We equip rehabilitation clinics and need a gait training robot for patients who cannot yet walk alone. The patient sits astride a saddle while the machine moves both feet through a walking motion; we will fit 30 a year into existing therapy rooms.

1. Patients weigh up to 135 kg. All of it may rest on the saddle, on one foot support or on one hand rail.
2. Steps reach 500 mm at walking speeds up to 1.5 km/h. Left and right paths must be adjustable separately.
3. In mid-swing a foot rises at least 60 mm at every saddle height. It tilts 20° toe down at push-off and 15° toe up at heel strike.
4. The saddle adjusts from 700 to 860 mm above the foot supports. Forearm supports rise by 100 mm and shift 350 mm fore and aft.
5. Shoes measure up to 300 x 110 mm. Stepping on must take no more than 320 mm of height.
6. The machine rolls through a 1,100 mm door, weighs at most 350 kg and stands still in use. It needs no more than 2.5 m of floor length, moving feet included.
7. Supply is a 230 V, 16 A socket with a C19 lead; the machine is rated at 3,500 W.
8. It reports the load under each heel and forefoot, and on the saddle.
9. There is an emergency stop on each side. If power fails the patient stays held, and staff can let him down.
10. Closing gaps within reach stay at 25 mm or more for fingers (ISO 13854), or are closed off.
11. It carries our 21.5 inch touch screen (VESA 100), which staff use from either side.
12. Sessions last 45 minutes, several a day, indoors. Surfaces are wiped with disinfectant.

**Design reasoning**

**What the patient's weight asks for**

135 kg is 1,324 N; I check the frames with 1,350 N. The hard cases are a patient standing on one forefoot, and one leaning on the front end of a hand rail. The saddle is mild by comparison.

At 1.5 km/h a foot in stance slides back at 0.42 m/s. Swing takes about two thirds of that time, so it averages 0.63 m/s and peaks near 1.0 m/s.

**Moving the feet**

A crank of 250 mm radius would give the 500 mm step, but it ties both feet to one path in opposite phase. Separate paths rule it out. A vertical slide under each foot would have to fit below a 320 mm tread. I choose an arm per foot instead, reaching forward out of a cabinet behind the patient. Little more than the arm's end and a hub then lies under the foot, and the tread stands 276 mm above the floor.

Each foot has three axes: a carriage for the stride, the arm for height, and the ankle. The carriage travels 530 mm between buffers and 510 mm between limit sensors. A 1 kW servo drives it through a 2:1 belt, a 5:1 gearbox and a 40-tooth, 8 mm pitch pulley: 3.18 N m x 10 x 0.92 / 0.051 m = 570 N, at up to 1.4 m/s.

The arm is 976 mm long and swings 20°, which raises the foot 339 mm. The forefoot load sits 130 mm further out: 1,324 N x 1.106 m = 1,465 N m. With the toe down, and with the weight of arm and foot, I estimate 1,640 N m. The same servo on a 161:1 cycloidal reducer alone gives about 410 N m, so I add a 4:1 belt stage: 3.18 x 644 x 0.8 = 1,638 N m. Two belts run side by side, so that one still holds if the other breaks. The arm is a 60 x 80 x 4 mm tube in S355. At the root flange it sees 1,324 N x 1.03 m over 23.6 cm³, about 60 MPa.

The carriage's blocks are 222 mm apart along the rails. 1,640 N m over that distance, shared by two rails, is 3.7 kN a block; the weight itself adds about 0.7 kN at the front, against a rating of 26.5 kN.

An ankle motor beside the foot would be simplest, but the geared unit weighs 6.1 kg. At 976 mm it adds 59 N m to an arm drive with nothing to spare. It therefore sits at the arm's root, and a 40 mm carbon-cord belt runs inside the tube. With the toe 30° down, the forefoot load acts 192 mm ahead of the shaft: 254 N m, or 7.7 kN in the belt. The belt bears 8 kN, but its preload comes on top, so that isn't shown to be enough; the 300:1 gear motor gives 265 N m rated and 280 N m at peak.

**Saddle, rails and the feet's path**

Saddle and forearm supports both need height, so one lift carries both, and a column inside the saddle housing sets the saddle against the rails. The saddle top goes from 618 to 963 mm above the treads for walking. A 400 W servo and a 25 x 5 ball screw give 1.27 x 48/18 x 2π/0.005 x 0.85 = 3,600 N, against about 1,700 N of patient, saddle and rails. That load turns the screw back with about 1.2 N m, and a 4 N m brake on the screw itself holds it without belt or motor.

The housing hangs over the feet's path, so the controller keeps each strap 25 mm below it. With the saddle at 700 mm that leaves about 70 mm of foot lift. Lower down it shrinks, and at 618 mm there is none.

A lean on a rail's front end is 1,350 N x 0.835 m = 1,127 N m about the cross tubes. I estimate that about 500 N m of bending reaches the upper root. In a 32 x 2.5 mm stainless tube that is 315 MPa, and 304 yields at 205. Even a solid 32 mm bar would see 155 MPa, which leaves only 1.3 on yield. So cores of tempered 42CrMo4 are pressed through the lift's spine, and the side frames slide onto them and are pinned.

**Making thirty a year**

Thirty a year does not pay for injection moulds or castings. The frame is sawn and bent tube with laser-cut plates, welded and powder coated. Side walls and carriages are laser-cut aluminium, and only their seats and the motors' slots are milled. Seats on welded parts are machined after welding. Covers are folded aluminium or hot-bent ABS; the doubly curved ones are printed in nylon and painted. The cabinet top is vacuum formed, and saddle and troughs are moulded foam on aluminium pans. Servos, reducers, rails, screw, column, load cells, castors and floor locks are bought.

**Leads, assembly and service**

Leads reach each carriage through a cable chain of 125 mm bend radius. The load cell leads cross the ankle on its own axis in a slack bow, so tilting hardly pulls them. The lift's leads hang in a free loop.

The base is welded and painted first. Each foot drive is built on the bench with wall, carriage and arm, and lowered between its posts. The electrics tray, the lift's pillar, the cabinet covers, the lift frame, the footplates and the saddle follow. A hatch in the top opens onto drives and sensor board. Three fans draw 400 m³/h: 1,700 W / (0.111 m³/s x 1,200 J/m³K) is a rise of about 13 K.

**Check against the brief**

1. *135 kg.* Saddle: met in force, with 3,600 N at the lift and 2,000 N at the column; how the column bears tipping is to be tested. One foot: to be tested, because the arm's rated torque only equals the estimated load, though 2,500 N m is there as a peak. The reducer carries 1,700 N m only up to 2.5 rpm. Before the test I must sum the arm's load with its final weights, and the ankle belt's pull with preload; over their limits, the arm needs a higher belt ratio, above 1,700 N m a larger reducer too, and the ankle a stronger belt. Hand rail: to be tested; I expect the lower bow to have the least margin, about 1.5 on yield.
2. *Step, speed, separate paths.* Met: 510 mm, and 1.4 m/s against 1.0.
3. *Foot lift and tilt.* Met: about 70 mm with the saddle at 700 mm, more above. Tilt is 30° down and 20° up with the arm low, where push-off and heel strike happen.
4. *Saddle and forearms.* Saddle met: 618 to 963 mm. Forearm slide met: 395 mm. Forearm rise met from 718 mm up; below that it needs a pad, which isn't in the model yet: the lift carries both, so the 100 mm are there from a saddle height of 718 mm up, but only 82 mm at 700 mm. A removable pad for each forearm trough, 25 mm thick and hollowed like it, is to come with the machine and add the rest: 82 + 25 = 107 mm. It is cut from closed-cell EVA with a modulus of 1 MPa, and a strap round the trough's rear end holds it. Even 1,324 N on 200 x 70 mm press it in by only 25 x 0.095 / 1 = 2.4 mm.
5. *Shoes and step.* Met: the plate is 343 x 122 mm, the tread 276 mm up.
6. *Door, mass, floor.* Width met: 924 mm over the screw heads, about 1,010 mm with castors turned across, screen swung to the rear. Length met with the screen at either side: with a foot fully forward, about 2.18 m with the screen on the right and about 2.45 m with it on the left, where its arm ends further back. Missed while the screen swings round the rear, at about 2.6 m: its arm must get shorter, unless the buyer agrees that it passes only with the feet drawn back. That is open. Mass met: my budget is 270 kg and the pieces add up to about 310 kg, so I am over my own figure but under 350. Two floor locks and the castors' brakes are meant to hold it still; a trial must show that the feet's thrust doesn't shift it.
7. *Supply.* Inlet met. The 3,500 W not shown yet: at full output the two supplies could deliver 3,350 W before their losses, about 3,720 W from the socket at 90% efficiency. So the controller holds drive peaks to 2.7 kW: (2,700 + 350) / 0.9 = 3,390 W, still to be measured. The 90% is assumed; below about 87% the drives' limit must come down.
8. *Load reporting.* Met: two cells under each foot, two under the saddle.
9. *Stops and power failure.* Met by layout: a button on each upright, brakes that fall in, a self-locking seat column, and battery lowering. The arm motors' brakes must each hold 1,640 / 644 = 2.5 N m, to be checked on their data sheet. The descent is to be tested.
10. *Finger gaps.* To be tested on the whole machine. The lift leaves 25 mm at its guide brackets, shutters and brushes close the arm slots, and contact edges guard the housing. The gap from straps to housing rests on the controller. For the heel that would not be enough: with arm and ankle both right up, its cup would meet the cabinet if the carriage ran back until its own rear edge was at the buffer. So each stop bar reaches 40 mm past its carriage and meets the rear buffer sooner, and the rear sensor sits 40 mm further forward; that keeps 25 mm at any tilt and leaves 550 - 40 = 510 mm of step.
11. *Screen.* Met: its arm swings 180°, from one side round the rear to the other.
12. *Sessions and wiping.* To be tested for heat and finish.

One more weak spot: the housing's flank is 39 mm from the foot's centre line, so even an average calf, over 50 mm from middle to side, will rub on it and may chafe. The housing must get narrower there; how far the column and the contact edges beside it allow is to be worked out.

The narrower housing and the forearm pads are not in the model below yet. Both must be in before release, and the length of the screen's arm must be settled by then.

design.py (build123d, millimetres) builds the pieces and their assembly, and ends with product, the parts list, where each made piece names the folder of its shop programs. Part 1 of 6:

FILE: design.py
"""Saddle-supported end-effector gait trainer: two three-axis foot drives, a lift for saddle and hand rails, and a swing-arm monitor."""
import math
from collections import defaultdict
from contextlib import contextmanager
from functools import cache

from build123d import *


# Frame: x to the right, y to the rear from the front panel, z up. Sizes in x are those of the right side.
X, Y, Z = Vector(1, 0, 0), Vector(0, 1, 0), Vector(0, 0, 1)
SIDES = {"right": 1, "left": -1}
PITCH = {3: 0.5, 4: 0.7, 5: 0.8, 6: 1, 8: 1.25, 10: 1.5, 12: 1.75}  # ISO 261 coarse threads
CLEAR = {3: 3.4, 4: 4.5, 5: 5.5, 6: 6.6, 8: 9, 10: 11, 12: 13.5}  # ISO 273 medium clearance holes
RIVET_NUT, RIVET_HEAD = {4: (6.1, 10, 4.5), 6: (9.1, 14, 6.5), 8: (11.1, 16.5, 8)}, 1.2  # hole, length, thread; depth of the countersunk head


def sin(a):
    return math.sin(math.radians(a))


def cos(a):
    return math.cos(math.radians(a))


def tan(a):
    return math.tan(math.radians(a))


def ring(pcd, angles, u=0, v=0):
    return [(u + pcd / 2 * cos(a), v + pcd / 2 * sin(a)) for a in angles]


def square(side, u=0, v=0):
    return [(u + i * side / 2, v + j * side / 2) for i in (-1, 1) for j in (-1, 1)]


def pitch_radius(pitch, teeth):
    return pitch * teeth / (2 * math.pi)


def centres(pitch, teeth_1, teeth_2, length):
    """Distance between two pulleys under a belt of that pitch length."""
    r1, r2 = pitch_radius(pitch, teeth_1), pitch_radius(pitch, teeth_2)
    run = length - math.pi * (r1 + r2)
    return round((run + math.sqrt(run ** 2 - 8 * (r2 - r1) ** 2)) / 4, 1)


CORNERS = (45, 135, 225, 315)

# Base
DEPTH = 1025  # rear face of the frame
LEG_X, LEG_Z, LEG_FRONT = 418, 155, -530
LEG_TUBE = (80, 40, 2)  # width, height and wall of the legs and the front cross tube
REAR_TUBE = (*LEG_TUBE[:2], 1.5)  # the rear cross tube
CROSS_Y = (170, 985)
LEG_UNDER, LEG_OVER = LEG_Z - LEG_TUBE[1] / 2, LEG_Z + LEG_TUBE[1] / 2
CROSS_Z = LEG_UNDER - LEG_TUBE[1] / 2
CASTOR_Y = (-452, 790)
CASTOR_D, CASTOR_TRAIL, CASTOR_SWEEP = 100, 36, 92
CASTOR_PAD = (54, 12)
CASTOR_H = LEG_UNDER - CASTOR_PAD[1]
FLOOR_LOCK_X, FLOOR_LOCK_BOLTS, FLOOR_LOCK_T, FLOOR_LOCK_LIFT = 330, square(46), 4, 20  # under the rear cross tube, the pedals stand out behind the cabinet
POST_TUBE = (30, 40, 2)  # posts and their bearers
POST_X, POST_Y, POST_TOP = 259, (25, 1005), 1063
POST_CAP_T = 10
SILL_TUBE, SILL_Y, SILL_Z = (50, 25, 2), -20, 197.5
SILL_COVER = (320, -28, 60)  # outer end, front and rear edge of the plates that close the cabinet's front corners from below
LEAD_HOLE, LEG_LEAD_Y, CROSS_LEAD_X, GROMMET_HOLE = 32, -4, 16, 12  # the stop buttons' leads run inside the tubes
LANE = (156, 228)  # the arms pass between these x

# Leg covers
COVER_T, COVER_LOW, COVER_TOP, COVER_END, ARCH_Z = 2, 78, 180, 390, 120
NOSE_Y = (-618, -535)
LEG_TOP_FRONT = [(NOSE_Y[0], COVER_LOW), (NOSE_Y[1], COVER_TOP, 5), (-53, COVER_TOP, 60), (-95, 294)]
LEG_TOP_REAR = [(-16, 338), (95, COVER_TOP, 150), (COVER_END, COVER_TOP)]
LEG_SCREWS_Y, CAP_SCREWS_Y = (-510, -260, 80, 340), (440, 660, 900)
COVER_STUD_D, COVER_STUDS = 12, [(y, 98) for y in (-555, -70)]  # they tie the sides together under the tube
CAP_END = 940

# Uprights and side bars
UPRIGHT_TUBE, BAR_TUBE = (50, 40, 2), (50, 40, 1.5)
LEAN, RISE = 27, 7  # of the upright from the vertical, of its top run from the level
KNEE, KNEE_R = (-200, 822), 120  # centre and radius of the upright's bend
KNEE_IN = (KNEE[0] - KNEE_R * cos(LEAN), KNEE[1] - KNEE_R * sin(LEAN))
KNEE_OUT = (KNEE[0] - KNEE_R * sin(RISE), KNEE[1] + KNEE_R * cos(RISE))
UPRIGHT_L = (KNEE_IN[1] - LEG_OVER - UPRIGHT_TUBE[1] / 2 * sin(LEAN)) / cos(LEAN)
TOP_RUN, BAR_RUN = 200, 440  # to the joint with the side bar, and to where that runs level
GUSSET_T = 4
HOOD_X, HOOD_OUT, HOOD_IN, HOOD_WALL, HOOD_RUNS = (-28.5, 42), 35, 26, 3, (8, 232)  # the upright's cover; its flat inner flank leaves a finger's 25 mm to the lift's bush
HOOD_SCREWS = (105, 170)  # along the top run
KNEE_SCREWS = ring(2 * KNEE_R, (158, 188), *KNEE)  # in the inner flank
STOP_RUN, STOP_DEPTH, STOP_HOLE = 36, 24, 22.3  # 22 mm panel hole, IEC 60947-5-1
GUARD_D, GUARD_H, GUARD_FLOOR = 78, 29, 2  # the button stands its whole stroke above the rim
ROD_X, ROD_Y, ROD_D = 338, -285, 25
BRACKET_T, BRACKET_Z, BRACKET_BOSS = 20, (566, 952), 42


def on_top_run(run, out=0):
    """y and z of a point that far along the upright's top run, and that far above its centre line."""
    return KNEE_OUT[0] + run * cos(RISE) - out * sin(RISE), KNEE_OUT[1] + run * sin(RISE) + out * cos(RISE)


def on_upright(down, out=0):
    """y and z of a point that far down the upright from its bend, and that far in front of its centre line."""
    return KNEE_IN[0] + down * sin(LEAN) - out * cos(LEAN), KNEE_IN[1] - down * cos(LEAN) - out * sin(LEAN)


# Cabinet
CABINET_X, CABINET_LOW, CABINET_TOP, SKIN_TOP = 336, 226, 1100, 1066
PANEL_T, PANEL_X, SLOT_TOP, SKIN_T = 2, (86, 275), 537, 3
REAR_T = 1.5
PANEL_SCREW_X, PANEL_SCREWS_Z = (96, 264), (238, 385, 535, 783, 1045)
SKIN = [(246, PANEL_T), (283, PANEL_T, 22), (CABINET_X, 72, 45), (CABINET_X, DEPTH + SKIN_T, 55), (246, DEPTH + SKIN_T)]
CAP_WALL, CAP_LOW, CAP_EDGE, CAP_DRAFT = 4, 1055, 28, 3
CAP_PLAN = [(286, -6, 40), (344, 70, 50), (344, DEPTH + 11, 64)]
SEAM, SEAM_W = (300, 60, 862, 60, 230), 2  # half width, front, rear and corner radii of the hatch in the top
HATCH_T, LEDGE, HATCH_SEAL = 3, (11, -16), (-4, -13, 1.5)  # edges of the ledge under the seam; edges and free height of the seal on it
NOTCH = (87, 22, 7)  # for the pillar and the lift's spine
ROOF_T, ROOF_Z, ROOF_LEAD_HOLE = 6, POST_TOP + POST_CAP_T, 16
CAP_BOSS, CAP_BOSSES = (24, CABINET_TOP - CAP_WALL - ROOF_Z - ROOF_T), [(s * x, y) for s in (-1, 1) for x, y in ((200, 35), (265, 940))]
ROOF_RIB = 465  # under the middle of the hatch
HATCH_SCREWS = [(s * x, y) for s in (-1, 1) for x, y in ((260, 110), (260, ROOF_RIB), (100, 828))]
SHUTTER, SHUTTER_TRAVEL, SHUTTER_PLAY = (84, 3, 320), (-55, 190), 0.3  # it rides on the arm and closes the slot
GUIDE, GUIDE_LAP, GUIDE_END = (14, 7), 5, 4
BRUSH_FRAME, BRISTLE_T, BRUSH_LOW = (39, 10, 2.5), 1.5, 200  # brushes close the slot under the arm: half opening, width and thickness of their frame
PAN_T, PAN_Y, SKIRT_Y, SKIRT_CUT = 1.5, (185, 968), (12, 1020), (50, 66)  # guards under the cabinet
PAN_SCREWS, SKIRT_SCREWS = [(s * 170, y) for s in (-1, 1) for y in (197, 957)], [(303, y) for y in (197, 957)]
BATTEN, BATTEN_L, BATTEN_Y, SKIN_BATTENS_Z, SKIRT_BATTEN_Z = (20, 20, 1.5), 840, 520, (400, 680), 210  # they keep the sides off the carriage
FANS, FAN_D, FAN_HOLES, FAN_T = [(130 * k, 985) for k in (-1, 0, 1)], 116, 105, 38  # 120 mm fans
FAN_SCREWS, AIR_INLETS = [p for at in FANS for p in square(FAN_HOLES, *at)], [(s * 120, 240 + 14 * k) for s in (-1, 1) for k in range(16)]
KEY_AT, KEY_DEPTH = (150, 900), 22  # y and z of the lowering button in the right skin and of the reset button in the left one
INLET_AT, INLET_CUT, INLET_SCREWS, INLET_DEPTH = (-150, 862), (33.5, 61), 46, 24  # IEC 60320 C20 with a breaker switch

# Profile rails, size 25
RAIL_W, RAIL_H, RAIL_PITCH, BLOCK_TOP, BLOCK_W, BLOCK_L, BLOCK_HOLES = 23, 22, 60, 40, 48, 84, 35
RAIL_SEAT, SEAT_ROOM = 2, 1  # depth of a rail's milled seat, and the room beside the rail; one rail of each pair lies against its seat's shoulder
BUFFER, STRIDE_BUFFER, SENSOR_L = (30, 30, 20), (40, 40, 23), 40  # diameter, height and M8 stud of the lift's and the stride's buffers
STOP_PAD = (20, 4)  # side and thickness of the pads that end the swing of arm and ankle
# A limit sensor trips so far before the buffer. A carriage at full speed has 39 J: its drive and buffer stop it within 21 mm of the sensor,
# the buffer alone within 18 mm, and 20 mm are free behind each buffer's face.
OVERRUN = 10

# Servo motors: flange, pilot, bolt circle, bolt, shaft, shaft length, body length
BIG_SERVO, SMALL_SERVO = (80, 70, 90, 6, 19, 35, 175), (60, 50, 70, 5, 14, 30, 150)
SERVO_FLANGE_T, MOTOR_PLAY = 10, 4  # each motor shifts so far in its slots
KEY = {14: 5, 19: 6, 20: 6, 25: 8}  # DIN 6885 key widths

# Stride axis
STRIDE = (-360, 170)  # back, forward; the step of 510 mm lies between the sensors
WALL_T, WALL_Z, WALL_FRONT, WALL_NOTCH = 10, (406, 692), 12, 36
WALL_X = POST_X - POST_TUBE[0] / 2  # the face with the rails' seats
WALL_SCREWS_Z = (427, 487, 547, 607, 667)
STRIDE_RAIL_Z, STRIDE_RAIL_Y, STRIDE_RAIL_L = (432, 632), 515, 920
BELT_X, BELT_Z, IDLER_Y, DRIVE_Y, STRIDE_TEETH, STRIDE_BELT_W = 262, 532, 105, 925, 40, 30
GEARBOX_FLANGE, GEARBOX_PCD, GEARBOX_PILOT, GEARBOX_L, GEARBOX_REAR_PCD, GEARBOX_RATIO = 90, 100, 80, 100, 66, 5
GEARBOX_SHAFT = 20
MOTOR_PLATE_T, SHORT_BELT_W = 8, 15
STRIDE_STAGE = (5, 24, 48, 600)  # belt pitch, teeth on motor, teeth driven, belt length
STRIDE_MOTOR_Z = BELT_Z + centres(*STRIDE_STAGE)
GEARBOX_REAR_X = WALL_X - WALL_T - GEARBOX_L
JAW, JAW_Y, JAW_SCREWS = (35, 72, 16), 85, 48

# Arm axis
ARM_X, ARM_L, ARM_SLOPE, ARM_RANGE = 192, 976, 11, (0, 20)
# The patient's whole weight on the forefoot bends the arm with 1370 N m at its root: 60 MPa in this wall, and 36 with a patient of 80 kg, which the welds bear without limit.
ARM_TUBE, ARM_ENDS = (60, 80, 4), (42, 76)
ROOT_Y, ROOT_Z = 332, 304
ANKLE_Y, ANKLE_Z = ROOT_Y - ARM_L * cos(ARM_SLOPE), ROOT_Z - ARM_L * sin(ARM_SLOPE)
CARRIAGE_T, CARRIAGE_X, BLOCKS_Y = 12, WALL_X - RAIL_SEAT + BLOCK_TOP, (-42, 180)
FLANGE_T, OUTPUT_D, OUTPUT_PILOT = 8, 150, 40
ROOT_RIB, FLANGE_FLATS = (16, 32), (-76, 72)  # thickness of the ribs that tie the arm's inner wall to the flange, and their height there; its front and rear edge
OUTPUT_BOLTS, CASE_BOLTS = ring(126, (60, 90, 120, 240, 270, 300)), ring(176, [22.5 * k for k in range(16)])
REDUCER_D, REDUCER_PILOT, REDUCER_RATIO = 190, 130, 161
REDUCER_L = CARRIAGE_X - ARM_X - ARM_TUBE[0] / 2 - FLANGE_T
ARM_STAGE, TWIN_BELT_W, TWIN_GAP = (5, 24, 96, 635), 9, 1  # two belts side by side: either holds the patient if the other breaks
ARM_MOTOR_Y, STAGE_OUT = centres(*ARM_STAGE), 27  # behind the arm's pivot; the belts' middle from the motor's face
ARM_MOTOR_CLOCKED = -20  # turned so far, all four of its screws lie clear of the belts and are tightened with the belts on
ARM_CABLE_HOLES, CONDUIT, CONDUIT_SHORT = (-112, 115 - ARM_L), (16, 16, 1), 15  # the load cells' leads run in a tube between the belt's runs
STOP_BAR, STOP_BAR_Z, STOP_BAR_SCREWS_Y = (36, 20), -111, (-64, 0, 62, 130, 198)  # under the reducer: it meets the stride's buffers and the arm's ear
STOP_BAR_Y = [y + s * (POST_TUBE[1] / 2 + STRIDE_BUFFER[1]) + end - ROOT_Y for y, s, end in zip(POST_Y, (1, -1), STRIDE[::-1])]
CARRIAGE_REAR = 213  # the stop bar reaches 40 mm past this edge, which keeps a finger's 25 mm between heel and cabinet at any tilt
STOP_EAR, STOP_LUG_T, STOP_CHEEK = (40, 98, 121), 12, 36  # the ear's flanks pass so far from the pivot; its lug's inner and outer radius
STRIDE_SENSORS = [(ROOT_Y + JAW_Y - end + s * (JAW[1] / 2 - OVERRUN), 490) for s, end in zip((1, -1), STRIDE)]  # they see the belt's jaw

# Ankle axis and footplate; y and z from the ankle shaft, which lies under the middle of the foot, between its load cells
ANKLE_RANGE, ANKLE_TEETH, ANKLE_BELT_W, ANKLE_RATIO = (-30, 20), 26, 40, 300
GEAR_PLATE, GEAR_PLAY, GEAR_LUG = (152, 146), 4, (24, 18, 12)  # the gear motor slides so far each way to tension the belt
WAVE_D, WAVE_PILOT, WAVE_L, WAVE_FLANGE, WAVE_BOLTS = 138, 113, 54, 10, ring(127, range(0, 360, 30))  # strain wave gear, size 32
HEAD_CLOCKED = 10  # the angle head leans back so far, which keeps its motor off the pillar
GEAR_BOLTS = [(s * 63, t * (ARM_TUBE[1] + GEAR_LUG[1]) / 2) for s in (-1, 1) for t in (-1, 1)]
JACK_BAR, JACK_SCREWS, GEAR_SHAFT_HOLE = (12, 10, 60), [(5, s * 20) for s in (-1, 1)], 48
SHAFT_D, BEARING_D, BEARING_W, BEARING_GAP = 25, 47, 12, 44  # ball bearing 6005
BEARING_SEAT = BEARING_D - 0.02  # N7
HOUSING_PILOT, HOUSING_D, HOUSING_FLANGE, HOUSING_LIP, HOUSING_BOLTS = 54, 80, 7, 42, ring(68, CORNERS)
SEAT_PLAY = 0.4  # the seats allow for the tube's width
PULLEY_HUB, PULLEY_SCREW = (36, 29), 23.8  # diameter and end of the gear pulley's hub, and its set screw, from the belt's middle: a key reaches it beside the belt
HUB_X, HUB_W, HUB_R, SPACER_L, SPACER_PLAY, WASHER = 126, 50, 26, 7, 0.2, (31, 3)
HUB_TOP, HUB_SCREWS = 55, (15, (-42, 42))  # half the length that carries the sole
ANKLE_STOP, ANKLE_STOP_Y = (31, 20, 40), 64  # a lug on the arm behind the shaft
STOP_POCKET = (48, 83, 21)  # inner and outer radius and depth of the hub's pocket, whose ends meet the lug
HUB_BACK, HUB_BACK_T, HUB_FLOOR = (91, -48, 44), 27, 6  # radius and end angles of the hub's round back, its thickness, and the floor of the hub's hollow
POCKET_LID, LID_T, LID_GAP = (42, 88, 77), 3, 1.5  # radii and half angle of the plate on the lug that keeps the pocket shut over the whole range
FOOT_X, FOOT_W, HEEL_Y, TOE_Y, HEEL_R = 141, 122, 122, -221, 40
SOLE_Z, SOLE_T, PLATE_T = 129, 20, 8  # with the toe right up, a finger's 25 mm stay free between heel and arm
SOLE_HEEL, SOLE_POCKET = 96, (48, -203, 92.5)  # the sole ends where the heel dips toward the arm; half width and ends of its pocket
HEEL_RELIEF = (85, 5)  # where the step under the sole's heel begins, and its depth
CELL, CELL_Y, CELL_POCKET, CELL_SCREWS, PLATE_SCREWS = (80, 30, 11), (76, -130), 10, 20, 58
PLATE_Z = SOLE_Z + SOLE_T - CELL_POCKET + CELL[2]
SOLE_CABLE_Y, SOLE_LEAD_HOLE = -80, 16
# The load cells' leads hang in a slack bow from a gland in the arm to a clamp on the hub, and cross the ankle on its axis
GLAND, LEAD_PAIR = (16, 1.5, 8), 4.4  # thread, pitch and length, EN 60423; distance between the two leads
BOW_R, BOW_LOW = 45, (36, -15)  # the bow's bend at the gland, and its belly behind and under the shaft
HUB_CLAMP, HUB_CLAMP_SCREWS, HUB_CLAMP_LEADS = (26, 14, 14), 18, 10  # the leads lie so far from its seat
HUB_CLAMP_R, HUB_CLAMP_LEAN = 26, 45  # its middle lies so far from the axis, on a line that leans so far forward
CUP_T, CUP_BAND, CUP_LEG, CUP_SCREWS_Y = 4, (37, 65), (69, 23), (59, 34)
LUG_Y, LUG, LUG_SCREWS = -101, (50, 38), 30
ANKLE_STRAP, TOE_STRAP = (47, 44, 88, 30), (LUG_Y, 24, 42, 32)  # y, height of its screws above the plate's underside, rise, width

# Lift
LIFT = (-127, 130)  # at each end a finger's 25 mm stay free under or over the rods' brackets
PILLAR_X, PILLAR_SIDE_T, PILLAR_FRONT, PILLAR_HORN = 85, 4, -15, 1110
PILLAR_FACE, PILLAR_BACK_T, PILLAR_BACK_TOP, FOOT_T = 75, 8, 910, 10
PILLAR_IN, PILLAR_LOW = PILLAR_X - PILLAR_SIDE_T, LEG_UNDER + FOOT_T
PILLAR_BOLTS = [(s * 55, CROSS_Y[0] + t * 22) for s in (-1, 1) for t in (-1, 1)]
PILLAR_LUG = (PILLAR_X + POST_TUBE[0] / 2, 55)
PILLAR_CABLE_Z = 358  # in a window of its back
LEAD_LOOP_Y, LEAD_LOOP_Z, LEAD_LOOP_R = 58, 270, 25  # the lift's leads are tied at that window and at the spine's mouth, and hang free between
PILLAR_WINDOWS = [(222, 60), (370, 54), (570, 80), (758, 36)]  # height and straight length
PILLAR_CLAMPS = [(s * 25, z) for s, z in ((-1, 298), (1, 485), (1, 665), (-1, 853))]  # they hold its back while the rails' seats are milled
HEAD_Z, HEAD_T, SCREW_Y, SCREW_D, SCREW_LEAD, SCREW_LOW, SCREW_END = 1000, 10, 49, 25, 5, 385, 14
UNIT_PLATE_T, UNIT_SPIGOT, UNIT_FLANGE = 10, (57, 30), (68, 22)  # the FK20 bearing unit stands in a bored plate on the pillar's back
UNIT_Z = PILLAR_BACK_TOP + UNIT_PLATE_T
BRAKE_SHOULDER = 17  # the brake's hub lies between it and a circlip
BRAKE, BRAKE_HUB, BRAKE_BOLTS = (87, 42.3), (24, 18), ring(72, (90, 210, 330))  # spring-applied brake, size 06, on the screw itself
UNIT_BOLTS, NUT_BOLTS = ring(70, CORNERS), ring(51, CORNERS)  # FK20 bearing unit, 25 x 5 nut
LIFT_STAGE = (5, 18, 48, 425)
LIFT_MOTOR_Y = SCREW_Y + centres(*LIFT_STAGE)
LIFT_RAIL_X, LIFT_RAIL_Z, LIFT_RAIL_L, LIFT_BLOCKS_Z = 54, 580, 640, (440, 720)
PAD, PAD_RELIEF, PAD_SEAT, LIFT_PLATE_T = (156, 28, 60), (48, 14), 1, 8  # the pads are relieved for the screw, and lie in milled seats of the plate
PAD_Y = PILLAR_FACE + RAIL_SEAT - BLOCK_TOP
LIFT_PLATE_Y = PAD_Y - PAD[1] + PAD_SEAT  # its rear face
LIFT_BUFFERS, BUFFER_LUG = [(s * 64, 21) for s in (-1, 1)], (30, 20)  # x and y; the pads meet them end on
BUFFER_LUG_Z = LIFT_BLOCKS_Z[0] + LIFT[0] - PAD[2] / 2 - BUFFER[1]
NUT_BLOCK, NUT_D, NUT_Z, NUT_BLOCK_SCREWS = (78, 63, 40), 40, 560, [(s * 32.5, z) for s in (-1, 1) for z in (10, 30)]
FLAG_AT, FLAG_L = (20, 67), 100  # a steel post on the nut block; the lift's sensors see the two as one target
FLAG_TOP = NUT_Z + NUT_BLOCK[2] + FLAG_L
WALK_FROM = -3  # from this height of the lift to its top the housing is above the straps, and the zone sensor sees the target
LIFT_SENSORS = [(FLAG_AT[0], z) for z in (NUT_Z + LIFT[0] + OVERRUN, FLAG_TOP + LIFT[1] - OVERRUN, FLAG_TOP + WALK_FROM)]  # lower and upper limit, and zone
SPINE_TUBE, SPINE_Z = (50, 100, 2.5), (400, 1110)
SPINE_CAP_T = 3  # it keeps the spine's mouth square under the upper boss's moment
SPINE_Y = LIFT_PLATE_Y - LIFT_PLATE_T - SPINE_TUBE[1] / 2
WING_L, WING_Z, WING_SCREWS = 836, 632, [(-8, z) for z in (-330, -110, 110, 330)]  # they close the pillar beside the spine
HEAD_FRONT, HEAD_SCREWS, HEAD_BOLTS = 6, [(s * 55, HEAD_Z + HEAD_T / 2) for s in (-1, 1)], [(y, HEAD_Z + HEAD_T / 2) for y in (22, 50, 78)]
COWL_W, COWL_Y, COWL_Z, COWL_BROW, COWL_WALL, COWL_R = 128, (-120, -20), (665, 783, 1150), 1132, 3, 14  # the central cover
COWL_SEAM = (1.2, 0.6)  # width and depth of the line down its middle
COWL_SCREWS_Z = (710, 850, 1020)

# Saddle
BEAM_TUBE = (*SPINE_TUBE[:2], 2)
BEAM_Z, BEAM_END, BEAM_PLATE, BEAM_BOLTS = 610, -499, (88, 112, 10), [(s * 34, t * 35) for s in (-1, 1) for t in (-1, 1)]
COLUMN_W, COLUMN_Z, COLUMN_BOLTS, RAM_HEAD, SEAT_TRAVEL = 90, (441, 739, 759), square(56), 76, 225  # the saddle reaches 960 mm above the treads
COLUMN_Y = BEAM_END - BEAM_PLATE[2] - COLUMN_W / 2  # over the middle of the stride
SHEET_T = 1.5
UPPER_BOX = (102, -625, -484, 20, 486, 778)  # half width, front, rear, chamfer, bottom, top
LOWER_BOX = (83, -616, -487, 14, 430, UPPER_BOX[4] + SHEET_T)  # both sections rise with the saddle, out of the feet's way
UPPER_SCREWS, LOWER_SCREWS, BACK_SCREW_X = ((-67, 0, 67), 767), ((-36, 36), 436), 66
BEAM_SLOT, COLUMN_ROOM = SPINE_TUBE[0] / 2 + 4, 4  # half width of the slot in the housing's back; gap round the column
EDGE, LEDGE_EDGE = (30, 95, 12), (18, 100, 12)  # contact edges under the housing's floor and under its ledge, out to the flanks
EDGE_AT = (LOWER_BOX[0] - SHEET_T - EDGE[0] / 2, LOWER_BOX[2] - SHEET_T - EDGE[1] / 2)
LEDGE_EDGE_AT = (UPPER_BOX[0] - LEDGE_EDGE[0] / 2, UPPER_BOX[2] - SHEET_T - LEDGE_EDGE[1] / 2)
DECK_T, DISH, DISH_R, FLOOR_T = 20, (182, 114, 8), 46, 10
SEAT_CELLS_Y, SEAT_PLATE_T = (-35, 38), 10  # two beam cells, one behind the other, take the saddle's tipping moment
SADDLE_BASE, BASE_SCREWS, SEAT_Y = (100, 106, 3), (-24, 24), 2  # a channel under the pan: width, length, wall
SADDLE_PAN, SADDLE_PAN_T = [(62, -64, 40), (73, 92, 49)], 5  # it backs the whole underside of the foam
DISH_Z = COLUMN_Z[2] + DECK_T - DISH[2]
SEAT_Z = DISH_Z + CELL[2]
SADDLE_Z = SEAT_Z + SEAT_PLATE_T + SADDLE_BASE[2] + SADDLE_PAN_T
# height, half width, nose and tail from the column's axis, narrowing toward the nose
SADDLE = [(0, 74, -66, 94, 0.14), (14, 85, -75, 106, 0.18), (33, 92, -79, 115, 0.26), (51, 91, -76, 114, 0.46),
          (68, 84, -58, 112, 0.58), (80, 74, -22, 110, 0.54), (89, 60, 23, 104, 0.38), (94, 38, 56, 95, 0.15)]

# Hand rails
TUBE_D, TUBE_WALL, TUBE_BEND = 32, 2.5, 50
HEAVY_WALL = 3.5  # of the lower bows and the stays
RAIL_X, CROSS_TUBE_Y, RAIL_Z, RAIL_FRONT, ELBOW_Z = 275, -50, (783, 1083), -930, 916
ELBOW_TURN, ELBOW_R, TOE_OF_FRAME_Y = 55, 32, -690  # a weld elbow leads each top rail into its strut, which meets the lower rail at the frame's toe
STRUT_SLOPE, ELBOW_RUN = 90 - ELBOW_TURN, ELBOW_R * tan(ELBOW_TURN / 2)
TOE_OF_FRAME = (TOE_OF_FRAME_Y, ELBOW_Z - (TOE_OF_FRAME_Y - RAIL_FRONT) * tan(STRUT_SLOPE))
LOWER_SLOPE = math.degrees(math.atan2(RAIL_Z[0] - TOE_OF_FRAME[1], CROSS_TUBE_Y - TOE_OF_FRAME[0]))
MITRE = (STRUT_SLOPE + LOWER_SLOPE) / 2
STRUT_L = (ELBOW_Z - TOE_OF_FRAME[1]) / sin(STRUT_SLOPE) - ELBOW_RUN
LOWER_L = (ROD_Y - TOE_OF_FRAME[0]) / cos(LOWER_SLOPE)
STAY_Y = (-385, -455)  # foot and head of the stay between the rails
SLEEVE = (38, 70, 2.9)
# Two axles of tempered steel stand out of the spine. The cross tubes slide onto them and are pinned, so that no tube or seam lies where they bend most
CORE, LOWER_CORE = (26.8, 340, 20), (24.8, 270, 18)  # diameter, length, and the bore in each end
CORE_BOSS = (38, 70, 27)  # diameter, length and reamed bore of the bosses that are welded through the spine
CORE_SEAT, CORE_SOLID = CORE_BOSS[2] + 0.05, 140  # a core's middle is pressed into its boss, H7/t6, and is solid over this length
CORE_CHAMFER, CORE_LEAD_IN = 1, 15  # chamfer at its ends; angle of the cones that lead up to its seat
CROSS_TUBE_X = CORE_BOSS[1] / 2 + 1  # the cross tubes begin here, under the central cover
CORE_PIN, CORE_PIN_X = (12, 35, 2.5), 50  # diameter, length and wall of the spring pins, ISO 8752
LOOP, LOOP_X, LOOPS_Y = (70, 32, 8), 190, (-725, -530)  # width, drop, wire
BUSH_D, BUSH_L, BUSH_FLANGE, BUSH_BOLTS = 40, 59, (62, 8), ring(51, CORNERS)  # flanged linear ball bush 25
BUSH_Z, BUSH_LUG_T, BUSH_BLOCK, BUSH_SHIFT = 773.5, 10, (50, 60, 40), 1.5  # the bush is set to its rod by so much each way


def lower_rail_z(y):
    return RAIL_Z[0] - (CROSS_TUBE_Y - y) * tan(LOWER_SLOPE)


STAY_L = math.hypot(STAY_Y[1] - STAY_Y[0], RAIL_Z[1] - lower_rail_z(STAY_Y[0]))
STAY_LEAN = math.degrees(math.asin((STAY_Y[0] - STAY_Y[1]) / STAY_L))

# Tracks, grips and forearm rests; z from the top rail's axis
TRACK_Y, TRACK_W, TRACK_NECK, TRACK_Z = (-885, -150), 42, 36, (5, 13, 21)
TRACK_GROOVE = (1.2, 0.6, 1.2)  # width and depth of the line along each side, and the rim over it
TRACK_SCREWS_Y, TRACK_NUT_SUNK = (-850, -685, -520, -355, -190), 0.6  # the nuts' heads lie within the tube's curve
SLIDER_W, SLIDER_Z, SLIDER_PLAY, LEVER_Z = 58, (8, 32), 0.2, 17
GRIP_Y, GRIP_SLIDER_L, REST_SLIDER_L, REST_TRAVEL = -440, 70, 210, 395
REST_Y = GRIP_Y + (GRIP_SLIDER_L + REST_SLIDER_L) / 2
STEM_D, STEM_L, STEM_THREAD, GRIP_D, GRIP_L = 19, 152, 18, 25, 112
TRACK_STOPS_Y = (GRIP_Y - GRIP_SLIDER_L / 2 - REST_TRAVEL - 3.5, REST_Y + REST_SLIDER_L / 2 + 3.5)  # M4 heads
TROUGH_Y, TROUGH_WIDEST = -402, 12
TROUGH_PAN, TROUGH_PAN_T, TROUGH_SCREWS = [(35, 0, 8), (47, 190, 100), (44, 245, 40), (24, 275, 6)], 4, [(s * 15, REST_Y - TROUGH_Y + t * 80) for s in (-1, 1) for t in (-1, 1)]  # it backs the foam out to the elbow
# length, half width, height of the rim, height of the hollow
TROUGH = [(-8, 39, 19, 16), (4, 46, 23, 18), (40, 49, 25, 18), (110, 54, 32, 17), (180, 57, 45, 17), (228, 56, 57, 24), (256, 51, 63, 45), (270, 43, 63, 59), (278, 33, 59, 58)]

# Monitor
MAST_Y, MAST_DOME, DOME_R, MAST_COLLAR, MAST_TOP, MAST_BOLTS = 945, 120, 28, 8, 1148, ring(66, CORNERS)
PIN_D, PIN_BORE, PIN_SEAT, PIN_L, PIN_GROOVE = 40, 20, 20, 72, 27
SWING, DOWEL = 180, (10, 10)  # both pivots turn so far between two dowels in the pin's groove
DOWELS_AT = [s * (SWING / 2 + 27) for s in (-1, 1)]
BOSS_D, BOSS_BORE, BOSS_L, BOSS_TUBE, BUSH_LIP, BUSH_LIP_D = 60, 43, 104, 74, 2, 56
SWING_D, SWING_WALL, SWING_L, SWING_DROOP = 42, 2, 450, 4
SWING_TURN, SCREEN_TURN, SCREEN_TILT, SCREEN_ROLL = -24, 55, 8, -5
SWING_Z = MAST_TOP + BUSH_LIP + BOSS_TUBE
SCREEN, SCREEN_BOX, SCREEN_DROP = (505, 310, 22), (460, 235, 38), 90
KNUCKLE_R, KNUCKLE_SCREWS, VESA_OUT, VESA, VESA_T = 33, [(s * 24, -20) for s in (-1, 1)], 40, 100, 4  # VESA 100

# Electrics on the tray: length in x, in y, height
TRAY_T, TRAY_Y, TRAY_LIP, TRAY_SCREWS = 4, (120, 860), 36, [(y, 670) for y in (170, 490, 810)]
TRAY_TONGUE = (88, 968)  # half width and end of the shelf behind the tray, for the battery
UNITS = {
    "Servo drive 1 kW": ((55, 150, 160), [(x, 315) for x in (204, 136, -136, -204)]),
    "Servo drive 400 W": ((45, 150, 160), [(x, 315) for x in (68, 0, -68)]),
    "Power supply": ((98, 199, 30), [(170, 735)]),
    "Drive supply": ((160, 180, 110), [(-80, 750)]),
    "Motion controller": ((90, 120, 50), [(55, 770)]),
    "Safety controller": ((45, 100, 110), [(-70, 570)]),
    "Contactor": ((45, 75, 85), [(-135, 570)]),
    "Mains filter": ((50, 85, 40), [(-200, 570)]),
    "Column drive": ((45, 80, 35), [(0, 586)]),
    "Circuit breaker": ((36, 70, 70), [(-206, 800)]),
    "Fuse block": ((60, 40, 30), [(70, 655)]),
    "Earth bar": ((12, 60, 12), [(-206, 695)]),
    "Battery": ((105, 76, 32), [(-30, 911)]),
    "Lowering module": ((45, 76, 60), [(57, 911)]),
}
BOARD, BOARD_AT, BOARD_HOLES, BOARD_LIFT = (160, 100, 1.6), (120, 555), [(s * 75, t * 45) for s in (-1, 1) for t in (-1, 1)], 10
CELL_PLUGS, LIMIT_PLUGS = [(26 * k, -40) for k in range(-2, 3)], [(22 * k - 55, 40) for k in range(6)]
POWER_PLUG, LINK_PLUG = (-70, 18), (-70, -14)
TRAY_SLOTS, TRAY_SLOT = [(s * 100, 455) for s in (-1, 1)], (170, 36)
EARTH_AT = {"tray": (-170, 650), "base": (-30, 995), "rear panel": (-200, 822), "pillar": (-10, 660), "lift": (-LIFT_RAIL_X, LIFT_BLOCKS_Z[0]), "arm": (44, 65)}

# The leads to each carriage run in a cable chain, from the belly pan up to a bar on the carriage; a clamp holds them at each end
CHAIN, CHAIN_WALL, CHAIN_LINK, CHAIN_R, CHAIN_RUNS, TONGUE_T = (62, 28), 4, 12, 125, 325, 3  # width and height; its two straight runs together are so long
CLAMP, CLAMP_X, CLAMP_SCREWS, CLAMP_LEADS = (70, 16, 26), 71, 58, CHAIN[1] / 2 - TONGUE_T  # the leads lie so far from its seat
LANES = {"arm": (88, 10), "ankle": (74, 8), "heel": (62.5, 3.5), "toe": (57.5, 3.5), "earth": (52, 3.5)}  # x and diameter
DROP_X, DROPS_Y = 18, {"arm": 445, "ankle": 462, "heel": 476, "toe": 484, "earth": 492}  # where they come down from the tray
CHAIN_Z = (LEG_UNDER + PAN_T + CHAIN[1] / 2, LEG_UNDER + PAN_T + CHAIN[1] / 2 + 2 * CHAIN_R)
CABLE_BAR, CABLE_BAR_SCREWS = (246, 25, 15), 13
CABLE_BAR_AT = (125, CHAIN_Z[1] - (CHAIN[1] + CABLE_BAR[2]) / 2 - ROOT_Z)  # y and z from the arm's pivot
LOOP_Y = (ROOT_Y + CABLE_BAR_AT[0] + 115, ROOT_Y + CABLE_BAR_AT[0])  # the clamps on the pan and on the carriage
BEND_Y = (CHAIN_RUNS + sum(LOOP_Y)) / 2


# ---------------------------------------------------------------- features used throughout
LOW = (Align.CENTER, Align.CENTER, Align.MIN)


def facing(at, way, x=None):
    """The place at a point, with its z along way."""
    return Location(Plane(origin=at, z_dir=way, x_dir=x))


def corner(before, at, after):
    """Start, middle and end of the arc that rounds a corner (u, v, radius)."""
    p = Vector(*at[:2])
    a, b = (Vector(*before[:2]) - p).normalized(), (Vector(*after[:2]) - p).normalized()
    half = a.get_angle(b) / 2
    return p + a * (at[2] / tan(half)), p + (a + b).normalized() * (at[2] / sin(half) - at[2]), p + b * (at[2] / tan(half))


def outline(points):
    """A face through corners (u, v), or (u, v, radius) where they are rounded."""
    arcs = [corner(points[k - 1], p, points[(k + 1) % len(points)]) if len(p) > 2 else (Vector(*p),) for k, p in enumerate(points)]
    edges = []
    for arc, following in zip(arcs, arcs[1:] + arcs[:1]):
        if len(arc) > 1:
            edges.append(Edge.make_three_point_arc(*arc))
        if (following[0] - arc[-1]).length > 1e-6:
            edges.append(Edge.make_line(arc[-1], following[0]))
    return Face(Wire(edges))


def beside(points, t):
    """The line that runs t to the left of an open line of corners."""
    ways = [(Vector(*b[:2]) - Vector(*a[:2])).normalized() for a, b in zip(points, points[1:])]
    result = []
    for p, a, b in zip(points, ways[:1] + ways, ways + ways[-1:]):
        q = Vector(*p[:2]) + Z.cross(a + b) * (t / (1 + a.dot(b)))
        result.append((q.X, q.Y, p[2] - math.copysign(1, a.cross(b).Z) * t) if len(p) > 2 else (q.X, q.Y))
    return result


def strip(points, t):
    """The section of a bent sheet, which lies to the left of the line."""
    return outline(points + beside(points, t)[::-1])


def both_sides(points):
    """The right half of an outline, followed by its mirror image."""
    return points + [(-p[0], *p[1:]) for p in points[::-1]]


def box_section(w, h, wall):
    with BuildSketch() as section:
        RectangleRounded(w, h, 1.5 * wall)
        RectangleRounded(w - 2 * wall, h - 2 * wall, 0.5 * wall, mode=Mode.SUBTRACT)
    return section.sketch


def tube_section(d, wall):
    with BuildSketch() as section:
        Circle(d / 2)
        Circle(d / 2 - wall, mode=Mode.SUBTRACT)
    return section.sketch


def bent_tube(points, radius, section, x=None):
    with BuildLine() as path:
        FilletPolyline(*points, radius=radius)
    with BuildPart() as tube:
        sweep(Plane(origin=points[0], x_dir=x, z_dir=Vector(points[1]) - Vector(points[0])) * section, path.wire())
    return tube.part


def boss(d, at, way, length, mode=Mode.ADD):
    with Locations(facing(at, way)):
        Cylinder(d / 2, length, align=LOW, mode=mode)


def block(xs, ys, zs, mode=Mode.ADD):
    with Locations(tuple(sum(pair) / 2 for pair in (xs, ys, zs))):
        Box(*(abs(b - a) for a, b in (xs, ys, zs)), mode=mode)


def drill(d, points, way, depth):
    with Locations(*[facing(p, way) for p in points]):
        Cylinder(d / 2, depth, align=LOW, mode=Mode.SUBTRACT)


def tap(d, points, way, depth):
    """Blind threads, with the core hole two pitches deeper."""
    drill(d, points, way, depth)
    drill(round(d - PITCH[d], 1), points, way, depth + 2 * PITCH[d])


def countersink(d, points, way, depth):
    """Clearance holes for ISO 10642 heads."""
    drill(CLEAR[d], points, way, depth)
    with Locations(*[facing(p, way) for p in points]):
        Cone(1.12 * d, d / 2, 0.62 * d, align=LOW, mode=Mode.SUBTRACT)


def nut_holes(d, points, way, depth, sunk=0):
    """Countersunk holes for blind rivet nuts, which give a tube's wall a full thread."""
    hole, cone = RIVET_NUT[d][0], RIVET_HEAD + sunk
    drill(hole, points, way, depth)
    with Locations(*[facing(p, way) for p in points]):
        Cone(hole / 2 + cone, hole / 2, cone, align=LOW, mode=Mode.SUBTRACT)


def holes(d, points):
    """Round holes in the sketch that is open."""
    with Locations(*points):
        Circle(d / 2, mode=Mode.SUBTRACT)


def slots(d, play, points, angle=0):
    with Locations(*points):
        SlotCenterToCenter(play, d, rotation=angle, mode=Mode.SUBTRACT)


def turned(profile):
    """A piece turned about z from corners (r, z)."""
    with BuildPart() as piece:
        with BuildSketch(Plane.XZ):
            add(outline(profile))
        revolve(axis=Axis.Z)
    return piece.part


def at_z(points, z):
    return [(u, v, z) for u, v in points]


def at_x(points, x):
    return [(x, u, v) for u, v in points]


def at_y(points, y):
    return [(u, y, v) for u, v in points]


def rail_holes(length, middle=0):
    count = (length - 16) // RAIL_PITCH + 1
    return [middle + (k - (count - 1) / 2) * RAIL_PITCH for k in range(count)]


def rail_seats(middles, ends):
    """Milled seats for a pair of rails, along u; the first rail lies against the seat's shoulder at lower v."""
    spans = [(v - RAIL_W / 2 - k * SEAT_ROOM, v + RAIL_W / 2 + (2 - k) * SEAT_ROOM) for k, v in enumerate(middles)]
    return [outline([(ends[0], low, 5.5), (ends[1], low, 5.5), (ends[1], high, 5.5), (ends[0], high, 5.5)]) for low, high in spans]


# ---------------------------------------------------------------- base; uprights, side bars and gussets keep the product's y and z
def make_leg_tube():
    w, h, wall = LEG_TUBE
    with BuildPart() as leg:
        extrude(Plane.XZ.offset(-DEPTH) * box_section(*LEG_TUBE), DEPTH - LEG_FRONT)
        for s in (-1, 1):
            nut_holes(4, [(s * w / 2, y, 0) for y in LEG_SCREWS_Y + CAP_SCREWS_Y], -s * X, wall)
        drill(CLEAR[12], [(0, y, -h / 2) for y in CASTOR_Y], Z, wall)
        drill(LEAD_HOLE, [(0, CROSS_Y[0], -h / 2), (0, LEG_LEAD_Y, h / 2 - wall)], Z, wall)
    return leg.part


CROSS_HALF = LEG_X + LEG_TUBE[0] / 2
GUARD_SCREWS = PAN_SCREWS + [(s * x, y) for s in (-1, 1) for x, y in SKIRT_SCREWS]
CROSS_NUTS = [[(x, y) for x, y in GUARD_SCREWS + [EARTH_AT["base"]] if abs(y - middle) < LEG_TUBE[0] / 2] for middle in CROSS_Y]
FLOOR_LOCK_NUTS = [(s * FLOOR_LOCK_X + x, y) for s in (-1, 1) for x, y in FLOOR_LOCK_BOLTS]


def make_rear_cross_tube():
    w, h, wall = REAR_TUBE
    with BuildPart() as tube:
        extrude(Plane.YZ * box_section(*REAR_TUBE), CROSS_HALF, both=True)
        nut_holes(4, [(x, y - CROSS_Y[1], h / 2) for x, y in CROSS_NUTS[1]], -Z, wall)
        nut_holes(8, at_z(FLOOR_LOCK_NUTS, -h / 2), Z, wall)
    return tube.part


def make_front_cross_tube():
    w, h, wall = LEG_TUBE
    with BuildPart() as tube:
        extrude(Plane.YZ * box_section(*LEG_TUBE), CROSS_HALF, both=True)
        for d, places in ((8, PILLAR_BOLTS), (4, CROSS_NUTS[0])):
            nut_holes(d, [(x, y - CROSS_Y[0], h / 2) for x, y in places], -Z, wall)
        drill(LEAD_HOLE, [(s * LEG_X, 0, h / 2) for s in (-1, 1)], -Z, wall)
        drill(GROMMET_HOLE, [(s * CROSS_LEAD_X, w / 2, 0) for s in (-1, 1)], -Y, wall)
    return tube.part


def make_castor_pad():
    with BuildPart() as pad:
        with BuildSketch():
            Circle(CASTOR_PAD[0] / 2)
            holes(12, [(0, 0)])
        extrude(amount=CASTOR_PAD[1])
    return pad.part


def make_bearer():
    with BuildPart() as bearer:
        extrude(Plane.XZ.offset(-DEPTH) * box_section(*POST_TUBE), DEPTH)
        split(bisect_by=Plane((0, POST_Y[0], 0), z_dir=(0, 1, 1)))
    return bearer.part


BUFFER_Z = LEG_OVER + STRIDE_BUFFER[0] / 2 + 3

def post_nuts(side=1):
    """Thread, places and outward way of a post's rivet nuts: for the wall, the panel and the buffer."""
    w, h, _ = POST_TUBE
    return [(6, [(-side * w / 2, 0, z) for z in WALL_SCREWS_Z], -X * side), (4, [(side * (PANEL_SCREW_X[1] - POST_X), -h / 2, z) for z in PANEL_SCREWS_Z], -Y), (8, [(0, h / 2, BUFFER_Z)], Y)]


def make_right_post():  # front right and rear left
    with BuildPart() as post:
        extrude(Plane.XY.offset(LEG_OVER) * box_section(*POST_TUBE), POST_TOP - LEG_OVER)
        for d, places, out in post_nuts():
            nut_holes(d, places, -out, POST_TUBE[2])
    return post.part


def make_left_post():
    with BuildPart() as post:
        add(mirror(make_right_post(), Plane.YZ, mode=Mode.PRIVATE))
    return post.part


def make_post_cap():
    with BuildPart() as cap:
        with BuildSketch():
            RectangleRounded(*POST_TUBE[:2], 3)
            holes(6, [(0, 0)])
        extrude(amount=POST_CAP_T)
    return cap.part


SILL_L = LEG_X - LEG_TUBE[0] / 2 - COVER_T - 0.5 - LANE[1]


def make_side_sill():
    with BuildPart() as sill:
        extrude(Plane.YZ * box_section(*SILL_TUBE), SILL_L / 2, both=True)
    return sill.part


def make_sill_cover():
    (out, front, rear), post = SILL_COVER, POST_Y[0] - POST_TUBE[1] / 2 - 1
    with BuildPart() as cover:
        with BuildSketch():
            add(outline([(LANE[1], front, 2), (out, front, 3), (out, rear, 1), (SKIRT_IN, post), (LANE[1], post, 2)]))
        extrude(amount=PAN_T / 2, both=True)
    return cover.part


def make_middle_sill():
    with BuildPart() as sill:
        extrude(Plane.YZ * box_section(*SILL_TUBE), LANE[0], both=True)
    return sill.part


KNEE_TURN = 90 + LEAN - RISE
KNEE_CORNER = on_top_run(-KNEE_R * tan(KNEE_TURN / 2))
UPRIGHT = at_x([on_upright(UPRIGHT_L), KNEE_CORNER, on_top_run(TOP_RUN)], 0)
SIDE_BAR = at_x([on_top_run(TOP_RUN), on_top_run(BAR_RUN), (CROSS_Y[1], on_top_run(BAR_RUN)[1]), (CROSS_Y[1], LEG_OVER)], 0)
TOP_NORMAL = Vector(0, -sin(RISE), cos(RISE))
UPRIGHT_WAY = Vector(0, -sin(LEAN), cos(LEAN))
STOP_RELIEF = 32


def make_upright():
    w, h, wall = UPRIGHT_TUBE
    with BuildPart() as upright:
        add(bent_tube(UPRIGHT, KNEE_R, box_section(*UPRIGHT_TUBE), X))
        drill(STOP_RELIEF, [(0, *on_top_run(STOP_RUN, h / 2))], -TOP_NORMAL, wall)  # room for the stop button's contacts
        for s in (-1, 1):
            nut_holes(4, at_x([on_top_run(run) for run in HOOD_SCREWS] + KNEE_SCREWS, s * w / 2), -s * X, wall)
    return upright.part


def make_side_bar():
    return bent_tube(SIDE_BAR, KNEE_R, box_section(*BAR_TUBE), X)


def make_gusset():
    with BuildPart() as gusset:
        with BuildSketch(Plane.YZ):
            add(outline([(-34, LEG_OVER), (55, LEG_OVER), (55, LEG_OVER + 10), (*on_upright(UPRIGHT_L - 105, -12), 4), (*on_upright(UPRIGHT_L - 105, 12), 4), (-34, LEG_OVER + 30)]))
        extrude(amount=GUSSET_T / 2, both=True)
    return gusset.part


BRACKET_REACH = LEG_X - UPRIGHT_TUBE[0] / 2 - ROD_X
BRACKET_PAD = (60, 92)


def make_rod_bracket():
    with BuildPart() as bracket:
        with BuildSketch():
            Circle(BRACKET_BOSS / 2)
            add(outline([(14, -4), (BRACKET_REACH, BRACKET_PAD[0]), (BRACKET_REACH, BRACKET_PAD[1]), (36, BRACKET_PAD[1], 8), (-10, 12)]))
            holes(ROD_D, [(0, 0)])
        extrude(amount=BRACKET_T / 2, both=True)
        drill(6, [(-BRACKET_BOSS / 2, 0, 0)], X, BRACKET_BOSS / 2)
    return bracket.part


ROD_L = BRACKET_Z[1] - BRACKET_Z[0] + BRACKET_T


def make_guide_rod():
    with BuildPart() as rod:
        Cylinder((ROD_D - 0.02) / 2, ROD_L, align=LOW)
        chamfer(rod.edges().filter_by(GeomType.CIRCLE), 1)
        tap(6, [(0, 0, ROD_L)], -Z, SHAFT_THREAD)
    return rod.part


def castor_arch(y):
    return [(y + CASTOR_SWEEP, COVER_LOW), (y + CASTOR_SWEEP, ARCH_Z, 10), (y - CASTOR_SWEEP, ARCH_Z, 10), (y - CASTOR_SWEEP, COVER_LOW)]


def make_outer_leg_side():
    with BuildPart() as side:
        with BuildSketch(Plane.YZ):
            add(outline(LEG_TOP_FRONT + LEG_TOP_REAR + [(COVER_END, COVER_LOW)] + castor_arch(CASTOR_Y[0])))
            holes(CLEAR[4], [(y, LEG_Z) for y in LEG_SCREWS_Y])
        extrude(amount=COVER_T / 2, both=True)
    return side.part


def make_inner_leg_side():
    with BuildPart() as side:
        add(make_outer_leg_side())
        drill(CLEAR[4], at_x(COVER_STUDS, -COVER_T), X, 2 * COVER_T)
        block((-COVER_T, COVER_T), (CROSS_Y[0] - LEG_TUBE[0] / 2 - 6, CROSS_Y[0] + LEG_TUBE[0] / 2 + 6), (0, LEG_UNDER + 6), Mode.SUBTRACT)
    return side.part


def make_cover_stud():
    with BuildPart() as stud:
        Cylinder(COVER_STUD_D / 2, LEG_TUBE[0], align=LOW)
        tap(4, [(0, 0, 0)], Z, 13)
    return stud.part


def leg_top(line):
    with BuildPart() as top:
        with BuildSketch(Plane.YZ):
            add(strip(line[::-1], COVER_T))
        extrude(amount=LEG_TUBE[0] / 2, both=True)
    return top.part


def make_front_leg_top():
    return leg_top(LEG_TOP_FRONT)


def make_rear_leg_top():
    return leg_top(LEG_TOP_REAR)


LEG_CAP = both_sides([(LEG_TUBE[0] / 2 + COVER_T, COVER_LOW), (LEG_TUBE[0] / 2 + COVER_T, COVER_TOP, 2 * COVER_T)])


def make_leg_cap():
    with BuildPart() as cap:
        with BuildSketch(Plane.XZ.offset(-CAP_END)):
            add(strip(LEG_CAP, COVER_T))
        extrude(amount=CAP_END - COVER_END - 1)
        with BuildSketch(Plane.YZ):
            add(outline(castor_arch(CASTOR_Y[1])))
            with Locations(*[(y, LEG_Z) for y in CAP_SCREWS_Y]):
                Circle(CLEAR[4] / 2)
        extrude(amount=LEG_TUBE[0], both=True, mode=Mode.SUBTRACT)
    return cap.part


def hood_band(out, inside, trim=0):
    """Side view of a band round the upright's bend."""
    line = [on_top_run(HOOD_RUNS[1] - trim), (*KNEE_CORNER, KNEE_R), on_upright(HOOD_RUNS[0] - trim)]
    return outline(beside(line, -out) + beside(line, inside)[::-1])


def make_right_hood():
    """The upright's cover, open underneath."""
    (w, h, _), (inner, outer) = UPRIGHT_TUBE, HOOD_X
    with BuildPart() as hood:
        with BuildSketch(Plane.YZ.offset(inner)):
            add(hood_band(HOOD_OUT, HOOD_IN))
        extrude(amount=outer - inner)
        crown = hood.faces().filter_by(GeomType.CYLINDER).sort_by(SortBy.AREA)[-1]
        flanks = [f for f in hood.faces().filter_by(GeomType.PLANE) if abs(f.normal_at().X) < 0.1 and f.distance_to(crown) < 0.01]
        fillet([e for f in (crown, *flanks) for e in f.edges() if min(abs(e.center().X - x) for x in HOOD_X) < 0.01], 2 * HOOD_WALL + 1)
        for band, end in ((hood_band(HOOD_OUT - HOOD_WALL, HOOD_IN + 1, HOOD_WALL), outer - HOOD_WALL), (hood_band(h / 2 + 0.5, HOOD_IN + 1, -1), w / 2 + 0.5)):
            with BuildSketch(Plane.YZ.offset(inner + HOOD_WALL)):
                add(band)
            extrude(amount=end - inner - HOOD_WALL, mode=Mode.SUBTRACT)
        for run in HOOD_SCREWS:  # screw bosses
            boss(14, (w / 2, *on_top_run(run)), X, outer - w / 2 - 1)
            drill(CLEAR[4], [(0, *on_top_run(run))], X, outer)
            drill(9, [(w / 2 + 6, *on_top_run(run))], X, outer)
        for at in at_x(KNEE_SCREWS, -w / 2):
            boss(14, at, -X, HOOD_WALL)
        drill(CLEAR[4], at_x(KNEE_SCREWS, 0), -X, -inner)
        drill(STOP_HOLE, [(0, *on_top_run(STOP_RUN, HOOD_OUT))], -TOP_NORMAL, HOOD_WALL)
        with BuildSketch(Plane.YZ.offset(inner + HOOD_WALL)):  # way for the rod's bracket
            top = BRACKET_Z[1] + BRACKET_T / 2 + 1
            add(outline([(ROD_Y + 44, top - BRACKET_T - 2), (ROD_Y + 52, top), (ROD_Y + 94, top), (ROD_Y + 94 + 90 * tan(LEAN), top - 90), (ROD_Y + 44 + 68 * tan(LEAN), top - 90)]))
        extrude(amount=-HOOD_WALL, mode=Mode.SUBTRACT)
    return hood.part


def make_left_hood():
    with BuildPart() as hood:
        add(mirror(make_right_hood(), Plane.YZ, mode=Mode.PRIVATE))
    return hood.part


def make_stop_guard():
    r = GUARD_D / 2
    with BuildPart() as guard:
        add(turned([(STOP_HOLE / 2, 0), (r - 2, 0), (r, GUARD_H, 1), (r - 3.5, GUARD_H, 1), (r - 5, GUARD_FLOOR, 3), (STOP_HOLE / 2, GUARD_FLOOR)]))
        with BuildSketch(Plane.YZ):  # finger notches
            add(outline([(-20, GUARD_H + 1), (-13, 14, 6), (13, 14, 6), (20, GUARD_H + 1)]))
        extrude(amount=r + 1, both=True, mode=Mode.SUBTRACT)
    return guard.part


# ---------------------------------------------------------------- cabinet
def make_front_panel():
    with BuildPart() as panel:
        with BuildSketch(Plane.XZ):
            add(outline([(PANEL_X[0], CABINET_LOW, 2), (LANE[0], CABINET_LOW, 2), (LANE[0], SLOT_TOP, 2), (LANE[1], SLOT_TOP, 2), (LANE[1], CABINET_LOW, 2),
                         (PANEL_X[1], CABINET_LOW, 2), (PANEL_X[1], SKIN_TOP, 2), (PANEL_X[0], SKIN_TOP, 2)]))
            holes(CLEAR[4], [(x, z) for x, zs in zip(PANEL_SCREW_X, (PANEL_SCREWS_Z[:4], PANEL_SCREWS_Z)) for z in zs])
        extrude(amount=PANEL_T / 2, both=True)
    return panel.part


SHUTTER_Y = PANEL_T + SHUTTER_PLAY
SHUTTER_Z = ROOT_Z - (ROOT_Y - SHUTTER_Y - SHUTTER[1]) * tan(ARM_SLOPE) + ARM_TUBE[1] / 2 / cos(ARM_SLOPE)
GROOVE_L = SHUTTER[2] + SHUTTER_TRAVEL[1] - SHUTTER_TRAVEL[0]
GROOVE_DEEP, GROOVE_R = SHUTTER[1] + 2 * SHUTTER_PLAY, 2.5


def make_slot_shutter():
    with BuildPart() as shutter:
        with BuildSketch(Plane.XZ):
            add(outline(both_sides([(SHUTTER[0] / 2, 0, 3), (SHUTTER[0] / 2, SHUTTER[2], 3)])))
        extrude(amount=-SHUTTER[1])
    return shutter.part


def groove_outline():
    with BuildSketch(Plane.XZ) as groove:
        with Locations((SHUTTER_PLAY - GUIDE[0] / 2, 0)):
            RectangleRounded(GUIDE[0], GROOVE_L, GROOVE_R)
    return groove.sketch


def make_shutter_guide():  # x = 0 at the shutter's edge
    with BuildPart() as guide:
        block((-GUIDE_LAP, GUIDE[0] - GUIDE_LAP), (0, GUIDE[1]), (-GROOVE_L / 2 - GUIDE_END, GROOVE_L / 2 + GUIDE_END))
        extrude(groove_outline(), -GROOVE_DEEP, mode=Mode.SUBTRACT)
    return guide.part


def make_slot_brush():  # two rows of bristles meet in the middle of the slot; where the arm passes they lie along its flanks
    (edge, w, t), flank, over = BRUSH_FRAME, ARM_TUBE[0] / 2 + 0.1, math.ceil(SHUTTER_Z + GUIDE[1] * tan(ARM_SLOPE))
    with BuildPart() as brush:
        with BuildSketch(Plane.XZ):
            add(strip(both_sides([(-edge, BRUSH_LOW), (-edge, SLOT_TOP)]), w))
        extrude(amount=-t)
        for s in (-1, 1):
            block((s * 0.2, s * edge), (0, BRISTLE_T), (over, SLOT_TOP))
            with BuildSketch(Plane.XY.offset(BRUSH_LOW)):
                add(outline([(s * edge, 0), (s * flank, 0, 6), (s * flank, flank), (s * (flank + BRISTLE_T), flank), (s * (flank + BRISTLE_T), BRISTLE_T, 6 - BRISTLE_T), (s * edge, BRISTLE_T)]))
            extrude(amount=over - 0.5 - BRUSH_LOW, dir=Z)
    return brush.part


def make_right_skin():
    with BuildPart() as skin:
        with BuildSketch(Plane.XY.offset(CABINET_LOW)):
            add(strip(SKIN, SKIN_T))
        extrude(amount=SKIN_TOP - CABINET_LOW)
        drill(CLEAR[4], [(PANEL_SCREW_X[1], 0, z) for z in PANEL_SCREWS_Z], Y, DEPTH + 10)
        drill(STOP_HOLE, [(CABINET_X, *KEY_AT)], -X, SKIN_T)
    return skin.part


def make_left_skin():
    with BuildPart() as skin:
        add(mirror(make_right_skin(), Plane.YZ, mode=Mode.PRIVATE))
    return skin.part


def make_batten():
    with BuildPart() as batten:
        extrude(Plane.XZ * box_section(*BATTEN), BATTEN_L / 2, both=True)
    return batten.part


def make_rear_panel():
    with BuildPart() as panel:
        with BuildSketch(Plane.XZ):
            add(outline(both_sides([(PANEL_X[1], LEG_UNDER + 2, 2), (PANEL_X[1], SKIN_TOP, 2)])))
            holes(CLEAR[4], [(s * PANEL_SCREW_X[1], z) for s in (-1, 1) for z in PANEL_SCREWS_Z] + FAN_SCREWS + [EARTH_AT["rear panel"]])
            for k in range(-4, 5):  # fan grilles, narrower than a finger
                slots(7, 2 * math.sqrt((FAN_D / 2) ** 2 - (12 * k) ** 2) - 10, [(x, z + 12 * k) for x, z in FANS])
            slots(7, 190, AIR_INLETS)
            with Locations(INLET_AT):
                RectangleRounded(*INLET_CUT, 1, mode=Mode.SUBTRACT)
            holes(CLEAR[3], [(INLET_AT[0] + s * INLET_SCREWS / 2, INLET_AT[1]) for s in (-1, 1)])
        extrude(amount=-REAR_T)
    return panel.part


CHAIN_NUTS = [(s * CLAMP_X + t * CLAMP_SCREWS / 2, LOOP_Y[0]) for s in (-1, 1) for t in (-1, 1)]


def make_belly_pan():  # between the bearers, notched for the pillar and the stop buttons' leads
    half, notch = POST_X - POST_TUBE[0] / 2 - 4, PILLAR_X + 12
    with BuildPart() as pan:
        with BuildSketch():
            add(outline(both_sides([(notch, PAN_Y[0] + 75, 10), (notch, PAN_Y[0], 3), (half, PAN_Y[0], 3), (half, PAN_Y[1], 3)])))
            holes(CLEAR[4], PAN_SCREWS)
            slots(7, 80, [(s * 165, PAN_Y[0] + 40 + 14 * k) for s in (-1, 1) for k in range(16)])  # air inlets
        extrude(amount=PAN_T)
        nut_holes(4, at_z(CHAIN_NUTS, PAN_T), -Z, PAN_T)
    return pan.part


SKIRT_X, SKIRT_MIDDLE = CABINET_X - SKIN_T - 1, sum(SKIRT_Y) / 2
SKIRT_LINE = [(POST_X + POST_TUBE[0] / 2 + 4, 0), (SKIRT_X, 0, 2 * PAN_T), (SKIRT_X, CABINET_LOW + 8 - LEG_UNDER)]
SKIRT_HALF, SKIRT_IN = SKIRT_Y[1] - SKIRT_MIDDLE, SKIRT_LINE[0][0]
